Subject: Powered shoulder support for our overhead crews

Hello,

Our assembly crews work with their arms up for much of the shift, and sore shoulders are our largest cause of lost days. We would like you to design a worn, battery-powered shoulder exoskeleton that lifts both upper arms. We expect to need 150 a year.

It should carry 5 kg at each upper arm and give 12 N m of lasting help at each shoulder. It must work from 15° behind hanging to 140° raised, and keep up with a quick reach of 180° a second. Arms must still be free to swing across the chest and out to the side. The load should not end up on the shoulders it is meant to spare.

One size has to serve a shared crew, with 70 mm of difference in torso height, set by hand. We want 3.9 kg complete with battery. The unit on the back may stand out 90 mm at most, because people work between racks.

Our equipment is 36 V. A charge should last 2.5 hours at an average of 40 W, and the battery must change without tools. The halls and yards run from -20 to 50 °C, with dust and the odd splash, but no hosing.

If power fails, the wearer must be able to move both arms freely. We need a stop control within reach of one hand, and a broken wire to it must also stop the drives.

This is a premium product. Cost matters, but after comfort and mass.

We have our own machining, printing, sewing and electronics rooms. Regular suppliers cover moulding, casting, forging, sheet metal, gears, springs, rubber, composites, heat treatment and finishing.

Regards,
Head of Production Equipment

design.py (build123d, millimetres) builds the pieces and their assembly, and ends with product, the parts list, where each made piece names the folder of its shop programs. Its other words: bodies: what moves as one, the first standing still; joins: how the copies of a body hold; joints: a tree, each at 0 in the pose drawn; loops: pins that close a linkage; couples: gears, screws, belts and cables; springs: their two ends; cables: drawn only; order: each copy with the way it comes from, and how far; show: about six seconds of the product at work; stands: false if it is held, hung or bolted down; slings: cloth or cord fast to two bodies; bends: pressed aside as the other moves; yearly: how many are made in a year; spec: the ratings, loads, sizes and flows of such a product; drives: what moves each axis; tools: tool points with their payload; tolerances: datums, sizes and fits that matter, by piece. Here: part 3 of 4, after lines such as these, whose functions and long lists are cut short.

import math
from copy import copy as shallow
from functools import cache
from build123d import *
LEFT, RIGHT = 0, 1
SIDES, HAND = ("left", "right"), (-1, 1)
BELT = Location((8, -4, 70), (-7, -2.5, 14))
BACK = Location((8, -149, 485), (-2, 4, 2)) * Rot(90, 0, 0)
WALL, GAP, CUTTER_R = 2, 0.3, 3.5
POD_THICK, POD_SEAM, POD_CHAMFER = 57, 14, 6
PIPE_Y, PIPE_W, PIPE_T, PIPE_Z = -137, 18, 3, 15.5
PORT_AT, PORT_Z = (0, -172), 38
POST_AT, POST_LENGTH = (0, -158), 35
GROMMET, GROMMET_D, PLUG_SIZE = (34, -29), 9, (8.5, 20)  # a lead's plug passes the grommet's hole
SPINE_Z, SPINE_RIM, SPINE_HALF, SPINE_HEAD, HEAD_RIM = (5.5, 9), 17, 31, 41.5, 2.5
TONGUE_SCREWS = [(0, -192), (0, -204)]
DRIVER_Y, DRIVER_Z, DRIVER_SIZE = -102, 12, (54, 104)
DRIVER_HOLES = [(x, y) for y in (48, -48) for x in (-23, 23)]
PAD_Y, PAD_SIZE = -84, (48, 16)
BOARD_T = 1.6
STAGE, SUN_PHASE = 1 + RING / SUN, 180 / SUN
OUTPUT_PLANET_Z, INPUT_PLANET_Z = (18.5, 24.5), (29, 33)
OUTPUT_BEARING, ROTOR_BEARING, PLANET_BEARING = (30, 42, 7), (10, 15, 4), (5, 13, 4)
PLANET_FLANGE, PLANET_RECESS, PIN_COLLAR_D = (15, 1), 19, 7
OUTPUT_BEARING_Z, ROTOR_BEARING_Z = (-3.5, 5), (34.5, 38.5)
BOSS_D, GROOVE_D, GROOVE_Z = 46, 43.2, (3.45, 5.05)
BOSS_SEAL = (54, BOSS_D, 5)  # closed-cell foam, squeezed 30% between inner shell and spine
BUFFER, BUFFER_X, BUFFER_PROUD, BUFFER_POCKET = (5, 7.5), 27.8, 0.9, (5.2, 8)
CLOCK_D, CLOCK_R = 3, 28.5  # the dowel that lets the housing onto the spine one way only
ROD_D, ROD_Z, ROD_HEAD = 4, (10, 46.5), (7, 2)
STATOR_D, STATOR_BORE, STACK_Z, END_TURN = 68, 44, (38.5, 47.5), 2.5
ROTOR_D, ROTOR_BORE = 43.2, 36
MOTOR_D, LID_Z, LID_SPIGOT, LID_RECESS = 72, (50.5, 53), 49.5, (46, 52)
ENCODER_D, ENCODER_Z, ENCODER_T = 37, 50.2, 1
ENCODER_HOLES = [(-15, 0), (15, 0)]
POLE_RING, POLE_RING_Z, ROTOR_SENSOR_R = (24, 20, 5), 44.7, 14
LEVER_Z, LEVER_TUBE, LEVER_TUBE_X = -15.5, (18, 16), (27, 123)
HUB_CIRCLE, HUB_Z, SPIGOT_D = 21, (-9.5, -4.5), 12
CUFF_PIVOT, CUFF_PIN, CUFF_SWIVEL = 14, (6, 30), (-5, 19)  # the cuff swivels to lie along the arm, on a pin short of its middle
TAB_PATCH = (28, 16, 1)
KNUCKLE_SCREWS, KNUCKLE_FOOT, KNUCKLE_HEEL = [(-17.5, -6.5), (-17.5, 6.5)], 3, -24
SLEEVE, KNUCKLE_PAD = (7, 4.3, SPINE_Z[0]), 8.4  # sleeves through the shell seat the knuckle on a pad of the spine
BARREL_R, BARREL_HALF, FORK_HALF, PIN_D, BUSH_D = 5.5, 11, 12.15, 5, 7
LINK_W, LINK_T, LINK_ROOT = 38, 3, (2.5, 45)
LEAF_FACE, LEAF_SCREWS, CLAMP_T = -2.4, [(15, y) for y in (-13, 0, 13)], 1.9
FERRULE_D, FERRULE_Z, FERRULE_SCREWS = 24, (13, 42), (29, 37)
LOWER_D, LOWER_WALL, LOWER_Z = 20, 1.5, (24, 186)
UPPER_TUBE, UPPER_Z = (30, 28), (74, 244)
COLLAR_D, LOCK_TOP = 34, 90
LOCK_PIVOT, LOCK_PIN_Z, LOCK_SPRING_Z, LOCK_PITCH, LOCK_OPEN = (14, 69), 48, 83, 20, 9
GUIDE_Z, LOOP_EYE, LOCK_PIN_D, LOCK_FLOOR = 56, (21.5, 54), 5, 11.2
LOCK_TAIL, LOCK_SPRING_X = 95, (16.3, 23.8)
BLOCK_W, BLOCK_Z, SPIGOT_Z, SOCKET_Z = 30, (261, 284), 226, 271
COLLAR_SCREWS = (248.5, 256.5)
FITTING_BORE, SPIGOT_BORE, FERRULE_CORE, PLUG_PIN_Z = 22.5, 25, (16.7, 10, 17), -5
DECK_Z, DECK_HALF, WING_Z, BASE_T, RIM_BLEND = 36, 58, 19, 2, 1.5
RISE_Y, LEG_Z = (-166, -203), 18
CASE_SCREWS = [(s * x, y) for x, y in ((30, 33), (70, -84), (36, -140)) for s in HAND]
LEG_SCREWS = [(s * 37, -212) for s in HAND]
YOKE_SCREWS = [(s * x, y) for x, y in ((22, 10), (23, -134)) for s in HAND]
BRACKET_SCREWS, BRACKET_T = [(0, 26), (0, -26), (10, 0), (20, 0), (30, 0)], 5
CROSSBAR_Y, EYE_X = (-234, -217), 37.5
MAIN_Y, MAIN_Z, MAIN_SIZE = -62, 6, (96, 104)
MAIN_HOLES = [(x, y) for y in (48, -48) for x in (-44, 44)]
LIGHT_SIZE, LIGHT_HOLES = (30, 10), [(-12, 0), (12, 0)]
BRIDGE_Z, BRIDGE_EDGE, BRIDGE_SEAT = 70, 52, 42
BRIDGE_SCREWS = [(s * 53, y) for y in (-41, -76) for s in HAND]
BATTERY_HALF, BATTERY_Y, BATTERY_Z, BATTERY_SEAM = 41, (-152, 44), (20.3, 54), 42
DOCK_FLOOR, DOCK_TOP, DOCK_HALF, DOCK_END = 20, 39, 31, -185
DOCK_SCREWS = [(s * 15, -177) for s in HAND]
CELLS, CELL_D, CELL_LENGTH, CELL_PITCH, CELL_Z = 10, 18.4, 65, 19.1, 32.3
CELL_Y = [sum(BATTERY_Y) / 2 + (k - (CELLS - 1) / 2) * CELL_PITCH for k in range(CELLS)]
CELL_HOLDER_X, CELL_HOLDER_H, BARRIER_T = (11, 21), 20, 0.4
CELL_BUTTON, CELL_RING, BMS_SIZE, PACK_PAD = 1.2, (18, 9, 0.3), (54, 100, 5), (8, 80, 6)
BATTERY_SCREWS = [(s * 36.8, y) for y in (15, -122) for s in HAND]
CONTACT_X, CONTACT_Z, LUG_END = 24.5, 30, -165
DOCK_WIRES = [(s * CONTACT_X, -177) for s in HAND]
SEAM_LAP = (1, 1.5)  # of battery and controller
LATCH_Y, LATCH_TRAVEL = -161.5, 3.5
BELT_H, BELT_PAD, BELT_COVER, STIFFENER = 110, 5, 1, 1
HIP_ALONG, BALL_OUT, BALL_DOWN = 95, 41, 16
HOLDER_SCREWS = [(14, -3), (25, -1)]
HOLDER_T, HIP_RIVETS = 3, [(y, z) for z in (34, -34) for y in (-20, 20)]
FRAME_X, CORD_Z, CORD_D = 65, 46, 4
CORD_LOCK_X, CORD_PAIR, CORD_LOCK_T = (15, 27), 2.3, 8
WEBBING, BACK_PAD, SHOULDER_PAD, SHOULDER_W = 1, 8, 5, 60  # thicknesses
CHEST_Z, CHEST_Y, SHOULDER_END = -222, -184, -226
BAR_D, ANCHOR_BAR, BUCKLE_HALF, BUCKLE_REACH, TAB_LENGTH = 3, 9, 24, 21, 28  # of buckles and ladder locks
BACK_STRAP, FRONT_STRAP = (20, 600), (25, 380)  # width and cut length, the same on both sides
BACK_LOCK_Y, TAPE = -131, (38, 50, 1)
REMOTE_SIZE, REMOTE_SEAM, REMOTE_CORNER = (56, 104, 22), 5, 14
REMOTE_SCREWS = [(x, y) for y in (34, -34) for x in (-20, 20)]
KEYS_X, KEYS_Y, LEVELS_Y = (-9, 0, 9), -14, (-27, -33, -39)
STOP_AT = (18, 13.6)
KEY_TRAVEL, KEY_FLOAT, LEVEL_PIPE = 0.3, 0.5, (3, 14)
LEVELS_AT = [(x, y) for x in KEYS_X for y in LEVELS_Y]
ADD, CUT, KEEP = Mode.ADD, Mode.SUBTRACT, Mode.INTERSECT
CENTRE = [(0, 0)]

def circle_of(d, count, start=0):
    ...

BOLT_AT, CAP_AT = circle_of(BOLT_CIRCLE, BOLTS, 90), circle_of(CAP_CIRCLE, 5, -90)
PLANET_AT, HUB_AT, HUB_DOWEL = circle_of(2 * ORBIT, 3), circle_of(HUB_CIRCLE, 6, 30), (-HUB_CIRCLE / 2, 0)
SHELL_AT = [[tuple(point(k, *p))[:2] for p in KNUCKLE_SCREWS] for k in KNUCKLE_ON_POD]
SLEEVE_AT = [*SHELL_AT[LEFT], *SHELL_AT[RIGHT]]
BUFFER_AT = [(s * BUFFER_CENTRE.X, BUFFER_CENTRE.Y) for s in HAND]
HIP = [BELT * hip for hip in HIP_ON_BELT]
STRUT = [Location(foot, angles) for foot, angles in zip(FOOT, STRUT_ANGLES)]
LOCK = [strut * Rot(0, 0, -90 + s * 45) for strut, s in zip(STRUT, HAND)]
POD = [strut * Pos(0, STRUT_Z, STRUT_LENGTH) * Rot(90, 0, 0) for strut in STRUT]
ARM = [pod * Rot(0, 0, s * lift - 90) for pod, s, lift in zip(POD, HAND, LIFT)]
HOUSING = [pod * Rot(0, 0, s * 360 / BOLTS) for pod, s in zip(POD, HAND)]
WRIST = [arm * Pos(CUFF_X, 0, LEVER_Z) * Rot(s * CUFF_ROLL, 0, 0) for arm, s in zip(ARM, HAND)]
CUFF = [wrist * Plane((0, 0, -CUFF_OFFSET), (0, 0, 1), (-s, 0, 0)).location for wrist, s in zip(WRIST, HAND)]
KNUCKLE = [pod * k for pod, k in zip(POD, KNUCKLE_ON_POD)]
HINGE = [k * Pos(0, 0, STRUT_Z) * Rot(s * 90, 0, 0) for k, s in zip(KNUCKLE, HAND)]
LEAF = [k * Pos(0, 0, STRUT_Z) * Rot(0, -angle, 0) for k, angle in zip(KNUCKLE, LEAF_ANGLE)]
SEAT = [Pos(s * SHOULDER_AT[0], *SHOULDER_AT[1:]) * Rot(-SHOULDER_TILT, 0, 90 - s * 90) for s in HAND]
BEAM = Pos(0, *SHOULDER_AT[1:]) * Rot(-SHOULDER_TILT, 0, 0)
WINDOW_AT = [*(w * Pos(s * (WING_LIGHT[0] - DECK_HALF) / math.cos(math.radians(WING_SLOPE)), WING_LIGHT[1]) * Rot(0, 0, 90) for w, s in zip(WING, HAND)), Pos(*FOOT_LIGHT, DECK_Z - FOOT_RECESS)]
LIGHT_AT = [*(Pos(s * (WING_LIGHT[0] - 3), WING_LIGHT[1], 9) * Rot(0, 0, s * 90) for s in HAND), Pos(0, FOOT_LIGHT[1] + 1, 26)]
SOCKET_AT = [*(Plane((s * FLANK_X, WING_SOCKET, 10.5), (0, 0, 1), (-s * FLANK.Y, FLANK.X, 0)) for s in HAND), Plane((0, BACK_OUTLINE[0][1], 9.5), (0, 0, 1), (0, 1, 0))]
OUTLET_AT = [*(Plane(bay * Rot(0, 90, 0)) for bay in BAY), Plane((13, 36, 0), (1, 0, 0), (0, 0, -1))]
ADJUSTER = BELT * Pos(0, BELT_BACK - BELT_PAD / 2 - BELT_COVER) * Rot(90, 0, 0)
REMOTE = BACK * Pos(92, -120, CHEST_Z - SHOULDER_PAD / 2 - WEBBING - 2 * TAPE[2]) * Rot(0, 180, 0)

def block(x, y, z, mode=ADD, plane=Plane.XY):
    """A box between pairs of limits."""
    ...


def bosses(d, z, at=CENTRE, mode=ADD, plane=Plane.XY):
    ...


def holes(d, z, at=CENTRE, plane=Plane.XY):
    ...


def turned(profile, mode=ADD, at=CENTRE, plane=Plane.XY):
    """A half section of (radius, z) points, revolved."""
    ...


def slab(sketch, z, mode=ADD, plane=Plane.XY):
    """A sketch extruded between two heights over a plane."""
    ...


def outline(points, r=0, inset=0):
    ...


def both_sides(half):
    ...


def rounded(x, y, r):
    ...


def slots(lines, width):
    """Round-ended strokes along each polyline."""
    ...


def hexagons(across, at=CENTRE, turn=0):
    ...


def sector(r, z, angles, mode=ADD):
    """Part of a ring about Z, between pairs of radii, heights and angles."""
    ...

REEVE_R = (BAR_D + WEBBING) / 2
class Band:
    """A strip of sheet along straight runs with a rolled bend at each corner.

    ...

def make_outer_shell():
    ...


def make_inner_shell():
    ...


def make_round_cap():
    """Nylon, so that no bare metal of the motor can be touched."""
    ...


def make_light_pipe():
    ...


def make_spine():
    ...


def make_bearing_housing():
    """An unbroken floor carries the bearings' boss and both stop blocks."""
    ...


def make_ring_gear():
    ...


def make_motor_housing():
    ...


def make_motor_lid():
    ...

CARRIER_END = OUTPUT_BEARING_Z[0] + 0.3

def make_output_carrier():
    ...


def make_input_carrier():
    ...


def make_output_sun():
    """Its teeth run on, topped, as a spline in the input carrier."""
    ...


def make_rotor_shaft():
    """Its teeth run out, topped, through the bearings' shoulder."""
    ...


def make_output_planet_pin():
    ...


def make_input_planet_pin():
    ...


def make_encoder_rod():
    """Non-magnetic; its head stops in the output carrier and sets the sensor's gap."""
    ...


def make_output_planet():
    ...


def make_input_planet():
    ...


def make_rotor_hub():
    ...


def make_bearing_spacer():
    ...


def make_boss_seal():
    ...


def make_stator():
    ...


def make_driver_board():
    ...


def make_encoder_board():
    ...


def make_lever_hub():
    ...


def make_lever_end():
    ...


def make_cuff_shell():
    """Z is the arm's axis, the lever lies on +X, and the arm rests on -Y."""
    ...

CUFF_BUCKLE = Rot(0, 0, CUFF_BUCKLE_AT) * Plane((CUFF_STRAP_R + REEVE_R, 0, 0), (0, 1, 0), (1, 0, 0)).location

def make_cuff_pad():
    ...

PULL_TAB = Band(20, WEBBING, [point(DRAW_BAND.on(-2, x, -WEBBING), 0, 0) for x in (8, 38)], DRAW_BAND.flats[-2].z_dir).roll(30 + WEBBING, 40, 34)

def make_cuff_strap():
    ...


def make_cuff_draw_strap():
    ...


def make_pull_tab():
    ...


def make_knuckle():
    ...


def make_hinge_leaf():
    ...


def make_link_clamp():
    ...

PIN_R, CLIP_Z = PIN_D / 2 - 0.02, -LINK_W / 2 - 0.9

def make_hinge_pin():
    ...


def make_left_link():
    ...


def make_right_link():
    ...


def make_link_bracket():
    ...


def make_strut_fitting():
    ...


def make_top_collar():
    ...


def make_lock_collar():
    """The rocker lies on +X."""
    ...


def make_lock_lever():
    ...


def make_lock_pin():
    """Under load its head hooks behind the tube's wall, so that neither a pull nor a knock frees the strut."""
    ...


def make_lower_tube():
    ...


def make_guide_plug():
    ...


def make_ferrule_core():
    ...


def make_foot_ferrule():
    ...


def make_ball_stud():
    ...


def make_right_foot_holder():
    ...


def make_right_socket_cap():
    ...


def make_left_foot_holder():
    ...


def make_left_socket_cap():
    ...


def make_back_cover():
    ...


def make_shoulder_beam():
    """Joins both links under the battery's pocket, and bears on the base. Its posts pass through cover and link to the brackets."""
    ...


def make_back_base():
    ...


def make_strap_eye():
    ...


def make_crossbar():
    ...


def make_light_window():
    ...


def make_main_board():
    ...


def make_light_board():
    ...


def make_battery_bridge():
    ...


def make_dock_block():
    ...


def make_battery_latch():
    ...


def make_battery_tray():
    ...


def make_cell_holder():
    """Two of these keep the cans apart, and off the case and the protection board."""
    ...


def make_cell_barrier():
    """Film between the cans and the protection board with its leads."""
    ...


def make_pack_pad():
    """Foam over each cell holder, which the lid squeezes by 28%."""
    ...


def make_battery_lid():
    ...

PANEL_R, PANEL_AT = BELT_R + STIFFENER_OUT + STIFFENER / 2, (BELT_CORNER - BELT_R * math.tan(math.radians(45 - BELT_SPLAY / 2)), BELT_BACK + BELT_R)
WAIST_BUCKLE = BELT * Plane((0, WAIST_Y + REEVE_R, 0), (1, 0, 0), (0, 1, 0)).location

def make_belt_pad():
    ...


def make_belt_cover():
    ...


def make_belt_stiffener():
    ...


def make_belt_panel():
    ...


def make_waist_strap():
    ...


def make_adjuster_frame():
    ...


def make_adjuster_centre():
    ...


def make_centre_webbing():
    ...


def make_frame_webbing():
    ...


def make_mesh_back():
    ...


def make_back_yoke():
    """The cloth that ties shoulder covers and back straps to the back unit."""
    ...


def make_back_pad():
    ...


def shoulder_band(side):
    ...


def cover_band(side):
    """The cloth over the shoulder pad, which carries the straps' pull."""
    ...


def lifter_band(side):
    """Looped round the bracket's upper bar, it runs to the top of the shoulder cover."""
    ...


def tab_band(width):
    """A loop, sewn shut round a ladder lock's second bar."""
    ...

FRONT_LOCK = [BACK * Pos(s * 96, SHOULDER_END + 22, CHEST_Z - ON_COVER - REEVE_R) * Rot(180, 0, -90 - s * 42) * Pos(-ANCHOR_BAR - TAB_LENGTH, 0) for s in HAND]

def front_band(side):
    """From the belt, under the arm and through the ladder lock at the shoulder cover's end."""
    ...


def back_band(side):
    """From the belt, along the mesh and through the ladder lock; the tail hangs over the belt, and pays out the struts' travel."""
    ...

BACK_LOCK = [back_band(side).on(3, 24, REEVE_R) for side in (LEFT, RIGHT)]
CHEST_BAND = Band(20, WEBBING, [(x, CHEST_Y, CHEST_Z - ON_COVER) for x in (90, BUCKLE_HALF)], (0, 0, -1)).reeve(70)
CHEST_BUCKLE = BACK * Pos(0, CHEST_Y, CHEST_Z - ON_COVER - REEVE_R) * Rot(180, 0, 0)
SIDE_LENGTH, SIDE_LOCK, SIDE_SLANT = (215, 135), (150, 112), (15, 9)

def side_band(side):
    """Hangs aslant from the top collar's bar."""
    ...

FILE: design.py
SIDE = [STRUT[LEFT], STRUT[RIGHT] * Rot(0, 0, 180)]


SIDE_TAIL = Band(25, WEBBING, [(2, 18, 256), (28, 18, 140), (55, -8, 20)], (0, 1, 0), [200])


def make_left_shoulder_pad():
    return shoulder_band(LEFT).part()


def make_right_shoulder_pad():
    return shoulder_band(RIGHT).part()


def make_left_shoulder_cover():
    return cover_band(LEFT).part()


def make_right_shoulder_cover():
    return cover_band(RIGHT).part()


def make_left_lifter_strap():
    return lifter_band(LEFT).part()


def make_right_lifter_strap():
    return lifter_band(RIGHT).part()


def make_left_front_strap():
    return front_band(LEFT).part()


def make_right_front_strap():
    return front_band(RIGHT).part()


def make_left_back_strap():
    return back_band(LEFT).part()


def make_right_back_strap():
    return back_band(RIGHT).part()


def make_back_lock_tab():
    return tab_band(BACK_STRAP[0]).part()


def make_front_lock_tab():
    return tab_band(FRONT_STRAP[0]).part()


def make_left_side_strap():
    return side_band(LEFT).part()


def make_right_side_strap():
    return side_band(RIGHT).part()


def make_side_strap_tail():
    return SIDE_TAIL.part()


def make_chest_strap():
    return CHEST_BAND.part()


# Hand controller

def remote_outline(inset):
    x, y = REMOTE_SIZE[0] / 2, REMOTE_SIZE[1] / 2
    return outline(both_sides([(x - REMOTE_CORNER, y), (x, y - REMOTE_CORNER), (x, REMOTE_CORNER - y), (x - REMOTE_CORNER, -y)]), 3, inset)


def make_controller_back():
    with BuildPart() as p:
        slab(remote_outline(0), (0, REMOTE_SEAM))
        slab(remote_outline(WALL), (WALL, REMOTE_SEAM), CUT)
        slab(remote_outline(SEAM_LAP[0] + 0.1) - remote_outline(WALL), (REMOTE_SEAM, REMOTE_SEAM + SEAM_LAP[1]))  # lip, bedded in a sealant that stays soft
        bosses(7.5, (WALL, REMOTE_SEAM), REMOTE_SCREWS)
        holes(2.4, (0, REMOTE_SEAM), REMOTE_SCREWS)
        holes(4.8, (0, 2.5), REMOTE_SCREWS)
    return p.part


def make_controller_front():
    top = REMOTE_SIZE[2]
    with BuildPart() as p:
        slab(remote_outline(0), (REMOTE_SEAM, top))
        chamfer(p.edges().group_by(Axis.Z)[-1], 2.2)
        slab(remote_outline(WALL), (REMOTE_SEAM, top - WALL), CUT)
        slab(remote_outline(SEAM_LAP[0] - 0.1), (REMOTE_SEAM, REMOTE_SEAM + SEAM_LAP[1] + 0.2), CUT)
        bosses(5.5, (REMOTE_SEAM + BOARD_T, top - WALL), REMOTE_SCREWS)
        holes(1.7, (REMOTE_SEAM, 14), REMOTE_SCREWS)
        slab(slots([[(25, 10), (-4, 10), (-17, -4), (-17, -44)], [(-25, 4), (-9.6, 4)]], 0.8), (top - 0.6, top), CUT)
        for x, y in (((-15, 15), (21, 37)), ((15, 23), (-25, -19)), ((15, 23), (-37, -31))):  # fields for the label and the status signs
            slab(rounded(x, y, 1.5), (top - 0.4, top), CUT)
        for x in KEYS_X:
            slab(rounded((x - 2.8, x + 2.8), (KEYS_Y - 7.3, KEYS_Y + 7.3), 1.3), (top - WALL, top), CUT)
        holes(LEVEL_PIPE[0] + 0.2, (top - WALL, top), LEVELS_AT)
        holes(8.2, (-30, -24), [STOP_AT], Plane.YZ)
        holes(8.2, (-54, -48), [(0, STOP_AT[1])], Plane.XZ)
    return p.part


def make_controller_board():
    with BuildPart() as p:
        slab(remote_outline(WALL + 0.6), (0, BOARD_T))
        holes(2.7, (0, BOARD_T), REMOTE_SCREWS)
    return p.part


def make_key():
    under = REMOTE_SIZE[2] - WALL - KEY_FLOAT
    with BuildPart() as p:
        slab(rounded((-2.5, 2.5), (-7, 7), 1), (under, REMOTE_SIZE[2] + 1))
        slab(rounded((-3.8, 3.8), (-8.3, 8.3), 1), (under - 1.2, under))
        bosses(3.5, (REMOTE_SEAM + BOARD_T + 5, under - 1.2))
    return p.part


# Bought parts

@cache
def make_screw(head, d, length):
    """ISO 4762 cap, ISO 7380 button, ISO 10642 sunk, or a pan-head screw for plastics."""
    r = d / 2
    tip = [(0, -length), (0.2 * r, -length), (r, 0.8 * d - length)] if head == "pan" else [(0, -length), (0.76 * r, -length), (r, 0.12 * d - length)]
    rim = {2: 1.9, 2.5: 2.25, 3: 2.75, 4: 3.5}.get(d)
    crown = {"cap": [(r, 0), (rim, 0), (rim, 0.9 * d), (0.8 * d, d), (0, d)], "button": [(r, 0), (0.95 * d, 0), (0.95 * d, 0.1 * d), (0.8 * d, 0.3 * d), (0.42 * d, 0.55 * d), (0, 0.55 * d)],
             "sunk": [(r, -0.62 * d), (1.12 * d, 0), (0, 0)], "pan": [(r, 0), (0.95 * d, 0), (0.95 * d, 0.48 * d), (0.62 * d, 0.83 * d), (0, 0.83 * d)]}[head]
    with BuildPart() as p:
        turned(tip + crown)
        slab(hexagons(0.66 * d), (crown[-1][1] - 0.36 * d, crown[-1][1]), CUT)
    return p.part


@cache
def make_ring(outside, bore, length):
    with BuildPart() as p:
        turned([(bore / 2, 0), (outside / 2, 0), (outside / 2, length), (bore / 2, length)])
    return p.part


@cache
def make_dowel(d, length):
    r, c = d / 2, d / 10
    with BuildPart() as p:
        turned([(0, 0), (r - c, 0), (r, c), (r, length - c), (r - c, length), (0, length)])
    return p.part

def make_inner_ring(bore, outside, width):
    return make_ring(bore + 0.32 * (outside - bore), bore, width)


@cache
def make_outer_ring(bore, outside, width):
    """The outer ring with the balls and shields."""
    inner, shield = (bore + 0.32 * (outside - bore)) / 2 + 0.02, (outside - 0.3 * (outside - bore)) / 2
    with BuildPart() as p:
        turned([(inner, 0.3), (shield, 0.3), (shield, 0), (outside / 2, 0), (outside / 2, width), (shield, width), (shield, width - 0.3), (inner, width - 0.3)])
    return p.part


def make_flanged_ring():
    outside, width = PLANET_BEARING[1:]
    with BuildPart() as p:
        add(make_outer_ring(*PLANET_BEARING))
        sector((outside / 2, PLANET_FLANGE[0] / 2), (width - PLANET_FLANGE[1], width), (0, 360))
    return p.part


@cache
def make_fitting(*profile):
    with BuildPart() as p:
        turned(profile)
    return p.part


@cache
def make_brick(x, y, z):
    with BuildPart() as p:
        block((-x / 2, x / 2), (-y / 2, y / 2), (0, z))
    return p.part


def make_socket():
    with BuildPart() as p:
        turned([(0, -11), (4, -11), (4, 0), (5.2, 0), (5.2, 1), (4.4, 1.5), (3, 1.5), (3, -2), (2.2, -2), (2.2, 0.5), (0, 0.5)])
        holes(0.9, (-2, 0.5), circle_of(2.4, 4, 45))
    return p.part


def make_key_switch():
    with BuildPart() as p:
        block((-3, 3), (-3, 3), (0, 3.6))
        holes(3.6, (2, 3.6))
    return p.part


def make_post():
    with BuildPart() as p:
        slab(hexagons(5.5), (0, POST_LENGTH))
        bosses(3, (-6, 0))
        holes(3, (POST_LENGTH - 8, POST_LENGTH))
    return p.part


@cache
def make_slider(webbing, length):
    """The webbing runs through it along X."""
    half = webbing / 2
    with BuildPart() as p:
        slab(rounded((-length / 2, length / 2), (-half - 3, half + 3), 4), (-3, 3))
        block((-length, length), (-half - 0.5, half + 0.5), (-WEBBING / 2, WEBBING / 2), CUT)
        for s in HAND:
            slab(rounded(sorted((s * 2, s * (length / 2 - 5))), (-half, half), 1), (-3, 3), CUT)
    return p.part


BUCKLE_Z = (-REEVE_R - WEBBING / 2, 5)


def ladder(webbing, end):
    """Cheeks, the bar on the Y axis that the webbing turns round, and the lip on -X that pinches its tail."""
    half, low = webbing / 2 + 0.5, BUCKLE_Z[0]
    slab(rounded((-13, end), (-half - 3, half + 3), 2), (low, 3))
    block((-7, end), (-half, half), (low, 3), CUT)
    block((-13, -7), (-half, half), (low, -0.37), CUT)
    bosses(BAR_D, (-half, half), plane=Plane.XZ)


def make_ladder_lock(webbing):
    with BuildPart() as p:
        ladder(webbing, ANCHOR_BAR + 3)
        bosses(BAR_D, (-webbing / 2 - 1, webbing / 2 + 1), [(ANCHOR_BAR, 0)], plane=Plane.XZ)
    return p.part


def make_buckle_plug(webbing):
    """The barbs of its two prongs catch in the socket's windows, and are squeezed to let go."""
    half, prongs = webbing / 2, (BUCKLE_Z[0] + 1.4, BUCKLE_Z[1] - 1.4)
    with BuildPart() as p:
        ladder(webbing, 8)
        block((4, 8), (-half - 3.5, half + 3.5), BUCKLE_Z)
        block((8, 30), (-1.5, 1.5), prongs)
        for s in HAND:
            slab(outline([(x, s * (half + y)) for x, y in ((8, -1), (35, -1), (35, 0), (28, 3.3), (23, 3.3), (23, 1.5), (8, 1.5))][::s]), prongs)
    return p.part


def make_buckle_socket(webbing):
    half, mouth = webbing / 2, 2 * BUCKLE_HALF - 8
    with BuildPart() as p:
        ladder(webbing, 8)
        block((4, mouth), (-half - 3.5, half + 3.5), BUCKLE_Z)
        block((7, mouth), (-half - 1.7, half + 1.7), (BUCKLE_Z[0] + 1.2, BUCKLE_Z[1] - 1.2), CUT)
        for s in HAND:
            slab(rounded((11, mouth - 14.9), sorted((s * (half - 4), s * (half + 8))), 3), BUCKLE_Z, CUT)
    return p.part


def make_cord_lock():
    with BuildPart() as p:
        slab(rounded(CORD_LOCK_X, (-9, 9), 3), (0, CORD_LOCK_T))
        slab(rounded((CORD_LOCK_X[0] + 2, CORD_LOCK_X[1] - 2), (5, 15), 2), (1.5, CORD_LOCK_T - 1.5))
        holes(CORD_D, CORD_LOCK_X, [(s * CORD_PAIR, CORD_LOCK_T / 2) for s in HAND], Plane.YZ)
    return p.part


def make_e_clip():
    with BuildPart() as p:
        bosses(9, (0, 0.7))
        holes(4, (0, 0.7))
        block((0, 5), (-1.6, 1.6), (0, 0.7), CUT)
    return p.part


def make_snap_ring():
    with BuildPart() as p:
        sector((19.3, GROOVE_D / 2), (0, 1.5), (12, 348))
    return p.part


# Springs: wire, outside diameter, active coils, free and fitted length
LATCH_SPRING, LOCK_SPRING = (0.7, 7, 7, 19, 14), (0.7, 6, 4, 10.3, LOCK_SPRING_X[1] - LOCK_SPRING_X[0])


def make_latch_spring():
    wire, outside, coils, free, fitted = LATCH_SPRING
    return make_ring(outside, outside - 2 * wire, fitted)


def make_lock_spring():
    wire, outside, coils, free, fitted = LOCK_SPRING
    return make_ring(outside, outside - 2 * wire, fitted)


def each(frames, part, z=0, at=CENTRE, turn=Location()):
    """Copies of a part at each point of a pattern, in each frame."""
    return [frame * Pos(x, y, z) * turn * part for frame in frames for x, y in at]


OVER = Rot(180, 0, 0)
TO_X, FROM_X, OUTWARD = Rot(0, 90, 0), Rot(0, -90, 0), Rot(90, 0, 0)
DRIVER = [pod * Pos(0, DRIVER_Y, DRIVER_Z) for pod in POD]
MAIN = BACK * Pos(0, MAIN_Y, MAIN_Z)
LIGHTS = [BACK * light for light in LIGHT_AT]
SEATS = [BACK * seat for seat in SEAT]
PORTS = [BACK * socket.location for socket in SOCKET_AT]
HOLDER = [hip * Pos(0, 0, -BALL_DOWN) * Plane((0, 0, 0), (1, 0, 0), (0, -s, 0)).location for hip, s in zip(HIP, HAND)]
FERRULE = [lock * Rot(0, 0, 90 - s * 90) for lock, s in zip(LOCK, HAND)]
FRAMES = [ADJUSTER * Rot(0, 0, 90 - s * 90) * Pos(FRAME_X, 0) for s in HAND]
STOP_BUTTON = REMOTE * Pos(-REMOTE_SIZE[0] / 2, *STOP_AT) * FROM_X
LEAD_PORTS = [*(BACK * outlet.location for outlet in OUTLET_AT[:2]), REMOTE * Pos(0, REMOTE_SIZE[1] / 2, STOP_AT[1]) * Rot(-90, 0, 0)]
PLUG_HALF, SOCKET_HALF = Pos(-BUCKLE_HALF, 0), Pos(BUCKLE_HALF, 0) * Rot(0, 0, 180)
RIVETS = [hip * Pos(HOLDER_T, y, z) * TO_X for hip in HIP for y, z in HIP_RIVETS]
RIVET_GRIP = HOLDER_T + STIFFENER + BELT_COVER + 0.5
BMS_AT = (0, -76, CELL_Z + CELL_HOLDER_H / 2 + BARRIER_T)
CELL_AT = [BACK * Pos(0, y, CELL_Z) * (FROM_X if k % 2 else TO_X) for k, y in enumerate(CELL_Y)]
SUN_TURN = Rot(0, 0, SUN_PHASE)

if __name__ == "__main__":
    socket, neck = make_socket(), GROMMET_D / 2
    grommet = make_fitting((2.1, -1), (neck + 1, -1), (neck + 1, 0), (neck, 0), (neck, WALL), (neck + 1, WALL), (neck + 1, WALL + 1), (2.1, WALL + 1))
    blind_plug = make_fitting((0, -1), (neck + 1, -1), (neck + 1, 0), (neck, 0), (neck, WALL), (neck + 0.6, WALL), (neck, WALL + 1), (0, WALL + 1))
    wire_grommet = make_fitting((0.8, -1), (3, -1), (3, 0), (2, 0), (2, WALL), (3, WALL), (3, WALL + 1), (0.8, WALL + 1))
    lead_socket = make_fitting((0, -11), (4, -11), (4, -WALL - 1.5), (5.5, -WALL - 1.5), (5.5, -WALL), (4, -WALL), (4, 3.5), (3, 3.5), (3, -3), (0, -3))
    lead_plug = make_fitting((0, -6), (2.95, -6), (2.95, 0), (PLUG_SIZE[0] / 2, 0), (PLUG_SIZE[0] / 2, 13), (2.8, PLUG_SIZE[1]), (0, PLUG_SIZE[1]))
    rivet_head = [(1.5, 0), (2.6, 0), (2.1, 1), (1.1, 1.6), (0, 1.8)]
    rivet, washer = make_fitting(*((r, -RIVET_GRIP - z) for r, z in reversed(rivet_head)), *rivet_head), make_ring(7, 3.2, 0.5)
    bush = make_fitting((PIN_D / 2, -7), (BUSH_D / 2, -7), (BUSH_D / 2, 0), (BARREL_R, 0), (BARREL_R, 1), (PIN_D / 2, 1))
    cell = make_fitting((0, 0), (CELL_D / 2, 0), (CELL_D / 2, CELL_LENGTH - CELL_BUTTON), (3.3, CELL_LENGTH - CELL_BUTTON), (3.3, CELL_LENGTH), (0, CELL_LENGTH))
    power_bezel = make_fitting((0, -9), (8, -9), (8, 0), (11, 0), (10, 1.5), (6.5, 1.5), (6.5, -1), (0, -1))
    stop_button = make_fitting((0, -14), (4, -14), (4, 0), (6, 0), (6, 1.2), (4.5, 2.4), (0, 2.8))
    dock_pin = make_fitting((0, -8), (1.2, -8), (1.75, -7), (1.75, GAP), (2.5, GAP), (2.5, 6), (0, 6))
    battery_contact = make_fitting((0, -10), (2.5, -10), (2.5, 0), (1.75, 0), (1.75, -8.5), (0, -8.5))
    insert = make_fitting((1.5, -4), (2, -4), (2, 0), (1.5, 0))
    ring_nut, tie, key, stiffener = make_ring(11, 8, 2.5), make_ring(6.2, 4, 2.4), make_key(), make_belt_stiffener()
    assembly = Compound(children=[
        BELT * make_belt_pad(),  # Belt pad-1
        BELT * make_belt_cover(),  # Belt cover-1
        *each([BELT * Rot(0, 180, 0), BELT], stiffener),  # Belt stiffener
        *each([BELT * Rot(0, 180, 0), BELT], make_belt_panel(), 0, [PANEL_AT]),  # Belt panel
        *each([BELT * Rot(0, 180, 0), BELT], make_waist_strap()),  # Waist strap
        WAIST_BUCKLE * SOCKET_HALF * make_buckle_socket(50),  # Waist buckle-1
        WAIST_BUCKLE * PLUG_HALF * make_buckle_plug(50),  # Waist buckle plug-1
        *each(FRAMES, make_adjuster_frame()),  # Adjuster frame
        *each(FRAMES, make_frame_webbing()),  # Frame webbing
        *each([hip * Plane((-1, s * 26, -2), (0, s, 0), (1, 0, 0)).location for hip in HIP for s in HAND], make_frame_webbing()),  # Hip webbing
        ADJUSTER * make_adjuster_centre(),  # Adjuster centre-1
        ADJUSTER * make_centre_webbing(),  # Centre webbing-1
        *each([ADJUSTER * Rot(0, 0, 180), ADJUSTER], make_cord_lock()),  # Cord lock
        HIP[LEFT] * make_left_foot_holder(),  # Left foot holder-1
        HIP[RIGHT] * make_right_foot_holder(),  # Right foot holder-1
        *each(RIVETS, rivet),  # Hip rivet
        *each(RIVETS, washer, -RIVET_GRIP),  # Rivet washer
        HIP[LEFT] * make_left_socket_cap(),  # Left socket cap-1
        HIP[RIGHT] * make_right_socket_cap(),  # Right socket cap-1
        *[h * Pos(x, s * z) * insert for h, s in zip(HOLDER, HAND) for x, z in HOLDER_SCREWS],  # Holder insert
        *[h * Pos(x, s * z, 11) * make_screw("cap", 3, 16) for h, s in zip(HOLDER, HAND) for x, z in HOLDER_SCREWS],  # Holder screw
        Location() * make_mesh_back(),  # Mesh back-1
        BACK * Pos(0, 0, -WEBBING) * make_back_yoke(),  # Back yoke-1
        *each([BACK], washer, -WEBBING - 0.5, YOKE_SCREWS),  # Yoke washer
        *each([BACK], make_screw("pan", 2.9, 9.5), -WEBBING - 0.5, YOKE_SCREWS, OVER),  # Yoke screw
        BACK * Pos(0, 0, -WEBBING - BACK_PAD) * make_back_pad(),  # Back pad-1
        BACK * make_left_shoulder_cover(),  # Left shoulder cover-1
        BACK * make_right_shoulder_cover(),  # Right shoulder cover-1
        BACK * make_left_shoulder_pad(),  # Left shoulder pad-1
        BACK * make_right_shoulder_pad(),  # Right shoulder pad-1
        BACK * make_left_lifter_strap(),  # Left lifter strap-1
        BACK * make_right_lifter_strap(),  # Right lifter strap-1
        Location() * make_left_front_strap(),  # Left front strap-1
        Location() * make_right_front_strap(),  # Right front strap-1
        STRUT[RIGHT] * make_side_strap_tail(),  # Side strap tail-1
        Location() * make_left_back_strap(),  # Left back strap-1
        Location() * make_right_back_strap(),  # Right back strap-1
        SIDE[LEFT] * make_left_side_strap(),  # Left side strap-1
        SIDE[RIGHT] * make_right_side_strap(),  # Right side strap-1
        *each([BACK * Pos(0, 2 * CHEST_Y) * Rot(0, 0, 180), BACK], make_chest_strap()),  # Chest strap
        CHEST_BUCKLE * SOCKET_HALF * make_buckle_socket(20),  # Chest buckle-1
        CHEST_BUCKLE * PLUG_HALF * make_buckle_plug(20),  # Chest buckle plug-1
        *each(BACK_LOCK, make_ladder_lock(BACK_STRAP[0])),  # Back ladder lock
        *each(BACK_LOCK, make_back_lock_tab(), 0, [(ANCHOR_BAR, 0)], Rot(0, 180, 0)),  # Back lock tab
        *each(FRONT_LOCK, make_ladder_lock(FRONT_STRAP[0])),  # Front ladder lock
        *each(FRONT_LOCK, make_front_lock_tab(), 0, [(ANCHOR_BAR, 0)], Rot(0, 0, 180)),  # Front lock tab
        *[SIDE[side] * side_band(side).on(2, SIDE_LOCK[side]) * make_slider(25, 34) for side in (LEFT, RIGHT)],  # Side ladder lock
        BACK * make_back_base(),  # Back base-1
        BACK * BEAM * make_shoulder_beam(),  # Shoulder beam-1
        BACK * make_back_cover(),  # Back cover-1
        BACK * make_crossbar(),  # Crossbar-1
        *each([BACK], make_strap_eye(), 0, both_sides([(-EYE_X, 0)])),  # Strap eye
        *each([BACK], make_screw("pan", 2.9, 9.5), 0, CASE_SCREWS, OVER) + each([BACK], make_screw("pan", 2.9, 9.5), LEG_Z, LEG_SCREWS, OVER),  # Case screw
        MAIN * make_main_board(),  # Main board-1
        MAIN * Pos(0, 0, BOARD_T) * make_brick(11, 4, 4),  # Thermal fuse-1
        *each(LIGHTS, make_light_board()),  # Light board
        *each([MAIN], make_screw("pan", 2.2, 6.5), BOARD_T, MAIN_HOLES) + each(LIGHTS, make_screw("pan", 2.2, 6.5), BOARD_T, LIGHT_HOLES),  # Board screw
        *each([BACK * w for w in WINDOW_AT], make_light_window(), -WALL),  # Light window
        *each(PORTS, socket),  # Service socket
        *each(PORTS, ring_nut, -WALL - 2.5),  # Socket ring
        BACK * OUTLET_AT[2].location * Pos(0, 0, -WALL) * grommet,  # Back grommet-1
        BACK * OUTLET_AT[2].location * Pos(0, 0, -WALL - 1) * OVER * tie,  # Back cable tie-1
        *each(LEAD_PORTS[:2], lead_socket),  # Lead socket
        LEAD_PORTS[2] * lead_socket,  # Controller socket-1
        *each(LEAD_PORTS, ring_nut),  # Lead socket ring
        *each(LEAD_PORTS[:2], lead_plug, 3.5),  # Lead plug
        LEAD_PORTS[2] * Pos(0, 0, 3.5) * lead_plug,  # Controller plug-1
        *each([BACK], wire_grommet, DOCK_FLOOR - WALL, DOCK_WIRES),  # Dock grommet
        *each(SEATS, insert, LINK_T, BRACKET_SCREWS[:2]),  # Bracket insert
        *each(SEATS, make_link_bracket(), LINK_T),  # Link bracket
        *each(SEATS, make_screw("sunk", 3, 12), LINK_T + BRACKET_T, BRACKET_SCREWS),  # Bracket screw
        BACK * make_battery_bridge(),  # Battery bridge-1
        *each([BACK], insert, DECK_Z, BRIDGE_SCREWS),  # Bridge insert
        *each([BACK], make_screw("cap", 3, 10), BRIDGE_SEAT, BRIDGE_SCREWS),  # Bridge screw
        BACK * make_dock_block(),  # Dock block-1
        *each([BACK], make_screw("pan", 2.9, 9.5), DOCK_FLOOR - WALL, DOCK_SCREWS, OVER),  # Dock screw
        *each([BACK], dock_pin, CONTACT_Z, both_sides([(-CONTACT_X, LUG_END)]), OUTWARD),  # Dock contact
        BACK * make_battery_latch(),  # Battery latch-1
        BACK * Pos(0, LATCH_Y, DOCK_FLOOR) * make_latch_spring(),  # Latch spring-1
        BACK * make_battery_tray(),  # Battery tray-1
        BACK * make_battery_lid(),  # Battery lid-1
        *each([BACK], make_screw("pan", 2.2, 6.5), BATTERY_SEAM - 2, BATTERY_SCREWS, OVER),  # Battery screw
        *each(CELL_AT, cell, -CELL_LENGTH / 2),  # Cell
        *each(CELL_AT, make_ring(*CELL_RING), CELL_LENGTH / 2 - CELL_BUTTON),  # Cell ring
        *each([BACK], make_cell_holder(), CELL_Z, [(-CELL_HOLDER_X[1], 0), (CELL_HOLDER_X[0], 0)], TO_X),  # Cell holder
        BACK * Pos(0, 0, BMS_AT[2] - BARRIER_T) * make_cell_barrier(),  # Cell barrier-1
        *each([BACK * Pos(*BMS_AT)], make_pack_pad(), BMS_SIZE[2], both_sides([(-sum(CELL_HOLDER_X) / 2, 0)])),  # Pack pad
        *[BACK * Pos(0, y + CELL_PITCH / 2, CELL_Z) * (FROM_X if k % 2 else TO_X) * Pos(0, 0, CELL_LENGTH / 2) * make_brick(8, 26, 0.2) for k, y in enumerate(CELL_Y[:-1])],  # Cell strip
        *each([BACK], make_brick(8, 8, 0.2), CELL_Z, [(-CELL_LENGTH / 2, CELL_Y[0]), (-CELL_LENGTH / 2, CELL_Y[-1])], FROM_X),  # Cell tab
        BACK * Pos(*BMS_AT) * make_brick(*BMS_SIZE),  # Protection board-1
        *each([BACK], battery_contact, CONTACT_Z, both_sides([(-CONTACT_X, LUG_END)]), OUTWARD),  # Battery contact
        BACK * Pos(0, 0, BATTERY_Z[1]) * power_bezel,  # Power switch-1
        BACK * Pos(0, 0, BATTERY_Z[1] - 1) * make_ring(13, 0, 2.5),  # Power button-1
        BACK * Pos(0, 0, BATTERY_Z[1] - WALL - 3) * make_ring(20, 16, 3),  # Switch ring-1
        REMOTE * make_controller_back(),  # Controller back-1
        REMOTE * make_controller_front(),  # Controller front-1
        REMOTE * Pos(0, 0, REMOTE_SEAM) * make_controller_board(),  # Controller board-1
        *each([REMOTE], make_key_switch(), REMOTE_SEAM + BOARD_T, [(x, KEYS_Y) for x in KEYS_X]),  # Key switch
        *each([REMOTE], make_ring(3.5, 0, 3 - KEY_TRAVEL), REMOTE_SEAM + BOARD_T + 2 + KEY_TRAVEL, [(x, KEYS_Y) for x in KEYS_X]),  # Key plunger
        REMOTE * Pos(KEYS_X[0], KEYS_Y) * key,  # Left key-1
        REMOTE * Pos(KEYS_X[1], KEYS_Y) * key,  # Mode key-1
        REMOTE * Pos(KEYS_X[2], KEYS_Y) * key,  # Right key-1
        *each([REMOTE], make_screw("pan", 2.2, 9.5), 2.5, REMOTE_SCREWS, OVER),  # Controller screw
        STOP_BUTTON * stop_button,  # Stop button-1
        STOP_BUTTON * Pos(0, 0, -WALL - 2.5) * ring_nut,  # Button ring-1
        REMOTE * Pos(0, 0, -TAPE[2]) * make_brick(*TAPE),  # Hook tape-1
        REMOTE * Pos(0, 0, -2 * TAPE[2]) * make_brick(*TAPE),  # Loop tape-1
        *each([REMOTE], make_ring(LEVEL_PIPE[0], 0, LEVEL_PIPE[1]), REMOTE_SIZE[2] - LEVEL_PIPE[1], LEVELS_AT),  # Level light pipe
        SEATS[LEFT] * make_left_link(),  # Left link-1
        SEATS[RIGHT] * make_right_link(),  # Right link-1
        *each(LEAF, make_hinge_leaf()),  # Hinge leaf
        *each(LEAF, make_link_clamp(), LEAF_FACE + LINK_T),  # Link clamp
        *each(LEAF, make_screw("button", 3, 8), LEAF_FACE + LINK_T + CLAMP_T, LEAF_SCREWS),  # Clamp screw
        *[hinge * end * Pos(0, 0, BARREL_HALF) * bush for hinge in HINGE for end in (Location(), OVER)],  # Hinge bush
        *each(HINGE, make_hinge_pin()),  # Hinge pin
        *each(HINGE, make_e_clip(), CLIP_Z),  # Hinge clip
        *each(KNUCKLE, make_knuckle()),  # Knuckle
        *each(KNUCKLE, make_screw("button", 4, 16), -KNUCKLE_FOOT, KNUCKLE_SCREWS, OVER),  # Knuckle screw
        *each(STRUT, make_ball_stud()),  # Ball stud
        *each(FERRULE, make_foot_ferrule()),  # Foot ferrule
        *[ferrule * Pos(0, -FERRULE_D / 2, z) * OUTWARD * make_screw("sunk", 2.5, 8) for ferrule in FERRULE for z in FERRULE_SCREWS],  # Ferrule screw
        *each(LOCK, make_lower_tube()),  # Lower tube
        *each(FERRULE, make_ferrule_core(), LOWER_Z[0]),  # Ferrule core
        *each(LOCK, make_guide_plug(), LOWER_Z[1]),  # Guide plug
        *each(LOCK, make_dowel(3, 24), LOWER_Z[1] + PLUG_PIN_Z, [(0, 12)], OUTWARD),  # Plug pin
        *each(LOCK, make_lock_collar()),  # Lock collar
        *each(LOCK, make_lock_lever()),  # Lock lever
        *each(LOCK, make_lock_pin(), LOCK_PIN_Z, turn=TO_X),  # Lock pin
        *each(LOCK, make_dowel(3, 18), LOCK_PIVOT[1], [(LOCK_PIVOT[0], 9)], OUTWARD),  # Lock pivot
        *each(LOCK, make_lock_spring(), LOCK_SPRING_Z, [(LOCK_SPRING_X[0], 0)], TO_X),  # Lock spring
        *each(LOCK, insert, GUIDE_Z, [(-15.5, 0)], FROM_X),  # Guide insert
        *each(LOCK, make_screw("button", 3, 8), GUIDE_Z, [(-15.5, 0)], FROM_X),  # Guide screw
        *each(STRUT, make_ring(*UPPER_TUBE, UPPER_Z[1] - UPPER_Z[0]), UPPER_Z[0]),  # Upper tube
        *each(STRUT, make_top_collar()),  # Top collar
        *[strut * Pos(0, -COLLAR_D / 2 - 1, z) * OUTWARD * make_screw("sunk", 2.5, 8) for strut in STRUT for z in COLLAR_SCREWS],  # Collar screw
        *each(STRUT, make_strut_fitting()),  # Strut fitting
        *each(STRUT, socket, SOCKET_Z, [(0, -BLOCK_W / 2)], OUTWARD),  # Sensor socket
        *each(POD, make_screw("button", 4, 10), SPINE_Z[0], TONGUE_SCREWS, OVER),  # Tongue screw
        *each(POD, make_spine()),  # Spine
        *each(POD, make_inner_shell()),  # Inner shell
        *each(POD, make_ring(*SLEEVE), 0, SLEEVE_AT),  # Shell sleeve
        *each(POD, make_boss_seal(), (WALL + SPINE_Z[0] - BOSS_SEAL[2]) / 2),  # Boss seal
        *[s for side in (LEFT, RIGHT) for s in each([POD[side]], make_screw("button", 4, 12), 0, SHELL_AT[1 - side], OVER)],  # Shell screw
        *[pod * Pos(-s * GROMMET[0], GROMMET[1]) * grommet for pod, s in zip(POD, HAND)],  # Pod grommet
        *[pod * Pos(-s * GROMMET[0], GROMMET[1], WALL + 1) * tie for pod, s in zip(POD, HAND)],  # Pod cable tie
        *[pod * Pos(s * GROMMET[0], GROMMET[1]) * blind_plug for pod, s in zip(POD, HAND)],  # Blind grommet
        *each(POD, make_outer_shell()),  # Outer shell
        *each(POD, make_light_pipe(), 0, [(0, PIPE_Y + PIPE_T / 2)], OUTWARD),  # Light pipe
        *each(POD, socket, PORT_Z, [PORT_AT]),  # Pod socket
        *each(POD, ring_nut, PORT_Z - WALL - 2.5, [PORT_AT]),  # Pod socket ring
        *each(POD, insert, SPINE_Z[1] + POST_LENGTH, [POST_AT], OVER),  # Post insert
        *each(POD, make_post(), SPINE_Z[1] + POST_LENGTH, [POST_AT], OVER),  # Shell post
        *each(POD, make_screw("button", 3, 16), 0, [POST_AT], OVER),  # Post screw
        *each(POD, make_round_cap()),  # Round cap
        *each(POD, make_screw("sunk", 2.5, 6), POD_THICK, CAP_AT),  # Cap screw
        *each(DRIVER, make_driver_board()),  # Driver board
        *each(DRIVER, make_screw("cap", 2.5, 6), BOARD_T, DRIVER_HOLES),  # Driver screw
        *each(POD, make_brick(*PAD_SIZE, 1), DRIVER_Z - 1, [(0, PAD_Y)]),  # Thermal pad
        *each(HOUSING, make_bearing_housing()),  # Bearing housing
        *each(HOUSING, make_ring(BUFFER[0], 0, BUFFER[1]), SPINE_Z[1] + BUFFER_POCKET[1] - BUFFER[1], BUFFER_AT),  # Stop buffer
        *each(HOUSING, make_dowel(CLOCK_D, 6), SPINE_Z[0], [(0, CLOCK_R)]),  # Housing dowel
        *each(POD, make_snap_ring(), OUTPUT_BEARING_Z[1] - 1.5),  # Snap ring
        *[pod * Pos(0, 0, z) * make_outer_ring(*OUTPUT_BEARING) for pod in POD for z in OUTPUT_BEARING_Z],  # Output bearing outer
        *[pod * Pos(0, 0, z) * make_inner_ring(*OUTPUT_BEARING) for pod in POD for z in OUTPUT_BEARING_Z],  # Output bearing inner
        *each(POD, make_bearing_spacer(), OUTPUT_BEARING_Z[1] - 1.5),  # Bearing spacer
        *each(POD, make_ring_gear()),  # Ring gear
        *each(POD, make_screw("cap", 3, 30), SPINE_Z[0], BOLT_AT, OVER),  # Drive bolt
        *each(ARM, make_output_carrier()),  # Output carrier
        *each(ARM, make_output_planet_pin(), 0, PLANET_AT),  # Output planet pin
        *each(ARM, make_output_planet(), 0, PLANET_AT),  # Output planet
        *each(ARM, make_flanged_ring(), OUTPUT_PLANET_Z[0] + 1, PLANET_AT),  # Output planet bearing outer
        *each(ARM, make_inner_ring(*PLANET_BEARING), OUTPUT_PLANET_Z[0] + 1, PLANET_AT),  # Output planet bearing inner
        *each(ARM, make_output_sun(), turn=SUN_TURN),  # Output sun
        *each(ARM, make_input_carrier()),  # Input carrier
        *each(ARM, make_input_planet_pin(), 0, PLANET_AT),  # Input planet pin
        *each(ARM, make_input_planet(), 0, PLANET_AT),  # Input planet
        *each(ARM, make_flanged_ring(), INPUT_PLANET_Z[0], PLANET_AT),  # Input planet bearing outer
        *each(ARM, make_inner_ring(*PLANET_BEARING), INPUT_PLANET_Z[0], PLANET_AT),  # Input planet bearing inner
        *each(ARM, make_rotor_shaft(), turn=SUN_TURN),  # Rotor shaft
        *each(POD, make_motor_housing()),  # Motor housing
        *[pod * Pos(0, 0, z) * make_outer_ring(*ROTOR_BEARING) for pod in POD for z in ROTOR_BEARING_Z],  # Rotor bearing outer
        *[pod * Pos(0, 0, z) * make_inner_ring(*ROTOR_BEARING) for pod in POD for z in ROTOR_BEARING_Z],  # Rotor bearing inner
        *each(POD, make_ring(12, ROTOR_BEARING[0], 0.5), ROTOR_BEARING_Z[1] + ROTOR_BEARING[2]),  # Rotor shim
        *each(ARM, make_rotor_hub(), turn=SUN_TURN),  # Rotor hub

        *each(POD, make_ring(ROTOR_D, ROTOR_BORE, STACK_Z[1] - STACK_Z[0]), STACK_Z[0]),  # Motor rotor
        *each(POD, make_stator()),  # Motor stator
        *each(POD, make_ring(*POLE_RING), POLE_RING_Z),  # Rotor encoder magnet
        *each(POD, make_encoder_rod()),  # Encoder rod
        *each(POD, make_ring(ROD_D, 0, 2), ROD_Z[1]),  # Output encoder magnet
        *each(POD, make_encoder_board(), ENCODER_Z + ENCODER_T, turn=OVER),  # Encoder board
        *each(POD, make_screw("cap", 2, 4), ENCODER_Z, ENCODER_HOLES, OVER),  # Encoder screw
        *each(POD, make_motor_lid()),  # Motor lid
        *each(POD, make_screw("sunk", 3, 8), LID_Z[1], BOLT_AT),  # Lid screw
        *each(ARM, make_lever_hub()),  # Lever hub
        *each(ARM, make_screw("cap", 4, 14), HUB_Z[0], HUB_AT, OVER),  # Hub screw
        *each(ARM, make_dowel(3, 8), CARRIER_END - 3.5, [HUB_DOWEL]),  # Hub dowel
        *each(ARM, make_ring(*LEVER_TUBE, LEVER_TUBE_X[1] - LEVER_TUBE_X[0]), LEVER_Z, [(LEVER_TUBE_X[0], 0)], TO_X),  # Lever tube
        *each(WRIST, make_lever_end(), turn=TO_X),  # Lever end
        *each(CUFF, make_cuff_shell()),  # Cuff shell
        *each(WRIST, make_dowel(*CUFF_PIN), 0, [(-CUFF_PIVOT, CUFF_PIN[1] / 2)], OUTWARD),  # Cuff pin
        *each(CUFF, make_cuff_pad()),  # Cuff pad
        *each(CUFF, make_cuff_strap()),  # Cuff strap
        *each(CUFF, make_cuff_draw_strap()),  # Cuff draw strap
        *each(CUFF, make_buckle_socket(38), turn=CUFF_BUCKLE * SOCKET_HALF),  # Cuff buckle
        *each(CUFF, make_buckle_plug(38), turn=CUFF_BUCKLE * PLUG_HALF),  # Cuff buckle plug
        *each(CUFF, make_pull_tab()),  # Pull tab
        *each(CUFF, make_brick(*TAB_PATCH), turn=PULL_TAB.on(1, 18, -WEBBING / 2) * OVER),  # Tab patch
    ])


def made(material, finish, *names, **more):
    return {name: {"folder": name.lower().replace(" ", "_"), "material": material, "finish": finish, **more} for name in names}


def bought(what, *names, **more):
    return {name: {"bought": what, **more} for name in names}


def thread(male, d, pitch, z0, z1):
    return {"male": male, "d": d, "pitch": pitch, "from": [0, 0, z0], "to": [0, 0, z1]}


def handed(*names):
    return [f"{side} {name}" for name in names for side in ("Left", "Right")]


GREY, MID_GREY, DARK, BLACK = "#b4b8bc paint", "#66686b plastic", "#45474d plastic", "#1d1d20 plastic"
CLOTH, ORANGE, ANODISED = "#19191c fabric", "#ff6a1e fabric", "#2c2c30 anodised aluminium"
AL7075, AL6061 = "aluminium 7075-T6", "aluminium 6061-T6"
MOTOR = "frameless brushless motor 68 x 14, 20 poles, 36 V, 0.2 N m/A, 0.57 N m rated, 1.6 N m peak, with thermistor"
POWER_SWITCH = "lit push button switch 16 mm, 42 V 1 A"
F695 = "flanged ball bearing F695-2Z, 5 x 13 x 4"
PIECES = {
    **made("PC-ABS", GREY, "Outer shell"),
    **made("PC-ABS", DARK, "Inner shell"),
    **made("PA12", GREY, "Back cover"),
    **made("PA12", DARK, "Battery bridge", "Dock block", "Battery latch"),
    **made("PA12", "#35373c paint", "Battery tray", "Battery lid"),
    **made("PA12", BLACK, "Cell holder"),
    **made("PC V0", BLACK, "Cell barrier"),
    **made("PA12", "#56575c plastic", "Round cap"),
    **made("PA12", MID_GREY, "Back base", "Crossbar", "Strap eye", "Adjuster frame", "Adjuster centre", "Cuff shell", *handed("foot holder", "socket cap")),
    **made("PA12", BLACK, "Top collar", "Lock collar", "Lock lever", "Controller back", "Controller front"),
    **made("PA12", "#1f7fd0 paint", "Left key", folder="key"),
    **made("PA12", "#58b868 paint", "Mode key", folder="key"),
    **made("PA12", "#d8352c paint", "Right key", folder="key"),
    **made(AL7075, "aluminium", "Spine", "Motor housing", "Motor lid", "Input carrier", "Rotor hub", "Strut fitting", "Bearing spacer", "Shoulder beam"),
    **made(AL7075, "#56575c anodised aluminium", "Ring gear"),
    **made(AL7075, ANODISED, "Knuckle", "Hinge leaf", "Lever hub", "Bearing housing", "Output carrier"),
    **made(AL6061, "aluminium", "Ferrule core"),
    **made(AL6061, ANODISED, "Link bracket", "Link clamp", "Lower tube", "Lever end"),
    **made(AL6061, ANODISED, "Foot ferrule", threads=[thread(False, 6, 1, FERRULE_Z[0], LOWER_Z[0])]),
    **made("stainless steel 303", "stainless steel", "Ball stud", threads=[thread(True, 6, 1, FERRULE_Z[0] + 2, FERRULE_Z[0] + 10)]),
    **made("stainless steel 303", "stainless steel", "Hinge pin", "Lock pin", "Encoder rod", "Input planet pin", "Output planet pin"),
    **made("case-hardening steel 16MnCr5", "steel", "Rotor shaft", "Output sun", "Input planet", "Output planet"),
    **made("stainless steel 304", "stainless steel", "Latch spring", "Lock spring"),
    **made("rubber EPDM", "#14161c glossy plastic", *handed("link")),
    **made("acetal (POM)", "white plastic", "Guide plug"),
    **made("PP", "#26262a plastic", "Belt stiffener", flexible=True),
    **made("acrylic", "#8cf5b4 plastic", "Light window"),
    **made("acrylic", "clear", "Light pipe"),
    **made("foam", CLOTH, "Belt pad", "Back pad", "Cuff pad", *handed("shoulder pad")),
    **made("fabric", CLOTH, "Belt cover", "Mesh back", "Back yoke", "Waist strap", "Chest strap", "Cuff strap", "Cuff draw strap", *handed("shoulder cover")),
    **made("foam", "black rubber", "Boss seal", "Pack pad"),
    **made("fabric", "#2b2b2f fabric", "Belt panel", "Frame webbing", "Centre webbing", "Side strap tail", "Back lock tab", "Front lock tab", *handed("lifter strap", "front strap", "back strap", "side strap")),
    **made("fabric", CLOTH, "Hip webbing", folder="frame_webbing"),
    **made("fabric", ORANGE, "Pull tab"),
    **made("FR4", "green", "Main board", "Driver board", "Encoder board", "Light board", "Controller board"),
    **bought(MOTOR, "Motor stator", material="electrical steel M270-35A", finish="copper", grams=126),
    **bought(MOTOR, "Motor rotor", material="steel", finish="blackened steel", grams=30),
    **bought("sealed ball bearing 6806-2RS, 30 x 42 x 7", "Output bearing outer", material="bearing steel 100Cr6", finish="steel", grams=16),
    **bought("sealed ball bearing 6806-2RS, 30 x 42 x 7", "Output bearing inner", material="bearing steel 100Cr6", finish="steel", grams=9),
    **bought("ball bearing 6700-2Z, 10 x 15 x 4", "Rotor bearing outer", "Rotor bearing inner", material="bearing steel 100Cr6", finish="steel", grams=1),
    **bought(F695, "Output planet bearing outer", "Input planet bearing outer", material="bearing steel 100Cr6", finish="steel", grams=2),
    **bought(F695, "Output planet bearing inner", "Input planet bearing inner", material="bearing steel 100Cr6", finish="steel", grams=0.7),
    **bought("shim ring 10 x 12 x 0.5", "Rotor shim", material="steel", finish="steel"),
    **bought("snap ring SB 42 for bores", "Snap ring", material="spring steel", finish="blackened steel", flexible=True),
    **bought("sintered ring magnet 24 x 20 x 5, 20 radial poles", "Rotor encoder magnet", material="steel", finish="nickel", grams=5),
    **bought("diametric disc magnet 4 x 2", "Output encoder magnet", material="steel", finish="nickel", grams=0.2),
    **bought("rubber buffer 5 x 7.5, 90 Shore A", "Stop buffer", material="rubber NBR", finish="black rubber"),
    **bought("knurled compression limiter sleeve 4.3 x 7 x 5.5", "Shell sleeve", material=AL7075, finish="aluminium"),
    **bought("thermal pad 48 x 16 x 1, 3 W/mK", "Thermal pad", material="silicone", finish="#7f9fc8 rubber"),
    **bought("split rubber grommet 4 x 9 x 2", "Pod grommet", "Back grommet", material="rubber EPDM", finish="black rubber"),
    **bought("rubber grommet 1.6 x 4 x 2", "Dock grommet", material="rubber EPDM", finish="black rubber"),
    **bought("cable tie 2.4 mm, as strain relief", "Pod cable tie", "Back cable tie", material="PA6", finish=BLACK),
    **bought("light pipe 3 x 14", "Level light pipe", material="PC", finish="clear"),
    **bought("blind rubber grommet 9 x 2", "Blind grommet", material="rubber EPDM", finish="black rubber"),
    **bought("flanged polymer bush 5 x 7 x 8", "Hinge bush", material="acetal (POM)", finish="dark grey plastic"),
    **bought("carbon fibre tube 30 x 28 x 170", "Upper tube", material="carbon fibre", finish="#2a2a2d plastic", grams=24),
    **bought("carbon fibre tube 18 x 16 x 96", "Lever tube", material="carbon fibre", finish="#2a2a2d plastic", grams=8),
    **bought("hexagon spacer M3 x 35, male and female", "Shell post", material=AL6061, finish="aluminium", threads=[thread(True, 3, 0.5, 0, -6), thread(False, 3, 0.5, POST_LENGTH, POST_LENGTH - 8)]),
    **bought("push-pull panel socket M8, 4 pins, 2 A", "Sensor socket", "Pod socket", "Service socket", material="brass", finish="nickel", grams=3, threads=[thread(True, 8, 1, 0, -7)]),
    # The pods' 36 V leads and the controller's 5 V lead have unlike keys, so that neither enters the other's socket
    **bought("push-pull panel socket M8, fitted from behind, key A, 6 pins, 5 A", "Lead socket", material="brass", finish="nickel", grams=4, threads=[thread(True, 8, 1, -WALL, 3.5)]),
    **bought("push-pull panel socket M8, fitted from behind, key B, 6 pins, 5 A", "Controller socket", material="brass", finish="nickel", grams=4, threads=[thread(True, 8, 1, -WALL, 3.5)]),
    **bought("keyed push-pull cable plug, key A, 6 pins, 5 A", "Lead plug", material="PA6", finish=BLACK, grams=3),
    **bought("keyed push-pull cable plug, key B, 6 pins, 5 A", "Controller plug", material="PA6", finish=BLACK, grams=3),
    **bought("knurled ring M8 x 1", "Socket ring", "Pod socket ring", "Lead socket ring", "Button ring", material="brass", finish="nickel", threads=[thread(False, 8, 1, 0, 2.5)]),
    **bought("knurled ring M16 x 1", "Switch ring", material="brass", finish="nickel", threads=[thread(False, 16, 1, 0, 3)]),
    **bought(POWER_SWITCH, "Power switch", material="stainless steel 304", finish="dark grey plastic", grams=8, threads=[thread(True, 16, 1, 0, -7)]),
    **bought(POWER_SWITCH, "Power button", material="PC", finish="#4fa8f5 plastic"),
    **bought("sealed latching stop button 8 mm, two normally closed contacts, 24 V 0.5 A", "Stop button", material="PC", finish="#1f7fd0 plastic", grams=4, threads=[thread(True, 8, 1, 0, -7)]),
    **bought("tactile switch 6 x 6 x 5, 12 V 50 mA", "Key switch", "Key plunger", material="PA6", finish="black plastic"),
    **bought("lithium-ion cell 18650, 3.6 V 3.4 Ah", "Cell", material="steel", finish="#3f8f6a plastic", grams=46),
    **bought("self-adhesive fish-paper insulating ring 18 x 9 x 0.3", "Cell ring", material="card", finish="#5f8f78 plastic"),
    **bought("nickel cell strip 26 x 8 x 0.2", "Cell strip", material="nickel", finish="nickel"),
    **bought("nickel solder tab 8 x 8 x 0.2", "Cell tab", material="nickel", finish="nickel"),
    **bought("10S lithium protection board (BMS) 36 V, with 15 A fuse and thermistor", "Protection board", material="FR4", finish="green plastic", grams=28),
    **bought("thermal fuse 11 x 4 x 4, 130 C, 10 A, 60 V DC", "Thermal fuse", material="PA6", finish=BLACK),
    **bought("bullet contact pin 3.5 mm, 30 A", "Dock contact", material="brass", finish="gold"),
    **bought("bullet contact socket 3.5 mm, 30 A", "Battery contact", material="brass", finish="gold"),
    **bought("side-release buckle 50 mm, both halves adjusting", "Waist buckle", "Waist buckle plug", material="acetal (POM)", finish=BLACK),
    **bought("side-release buckle 20 mm, both halves adjusting", "Chest buckle", "Chest buckle plug", material="acetal (POM)", finish=BLACK),
    **bought("side-release buckle 38 mm, both halves adjusting", "Cuff buckle", "Cuff buckle plug", material="acetal (POM)", finish=BLACK),
    **bought("ladder lock 20 mm", "Back ladder lock", material="acetal (POM)", finish=BLACK),
    **bought("ladder lock 25 mm", "Front ladder lock", material="acetal (POM)", finish=BLACK),
    **bought("three-bar slider 25 mm", "Side ladder lock", material="acetal (POM)", finish=BLACK),
    **bought("sprung cord lock for two 4 mm cords", "Cord lock", material="acetal (POM)", finish=BLACK),
    **bought("hook-and-loop tape 38 x 50", "Hook tape", "Loop tape", material="fabric", finish=CLOTH),
    **bought("hook tape 16 x 28", "Tab patch", material="fabric", finish=CLOTH),
    **bought("RIVET 3x5.5", "Hip rivet"),
    **bought("ISO7089 M3", "Rivet washer", "Yoke washer"),
    **bought("INSERT M3x4", "Holder insert", "Bracket insert", "Bridge insert", "Guide insert", "Post insert"),
    **bought("DIN6799 4", "Hinge clip", flexible=True),
    **bought("ISO2338 3x8", "Hub dowel"),
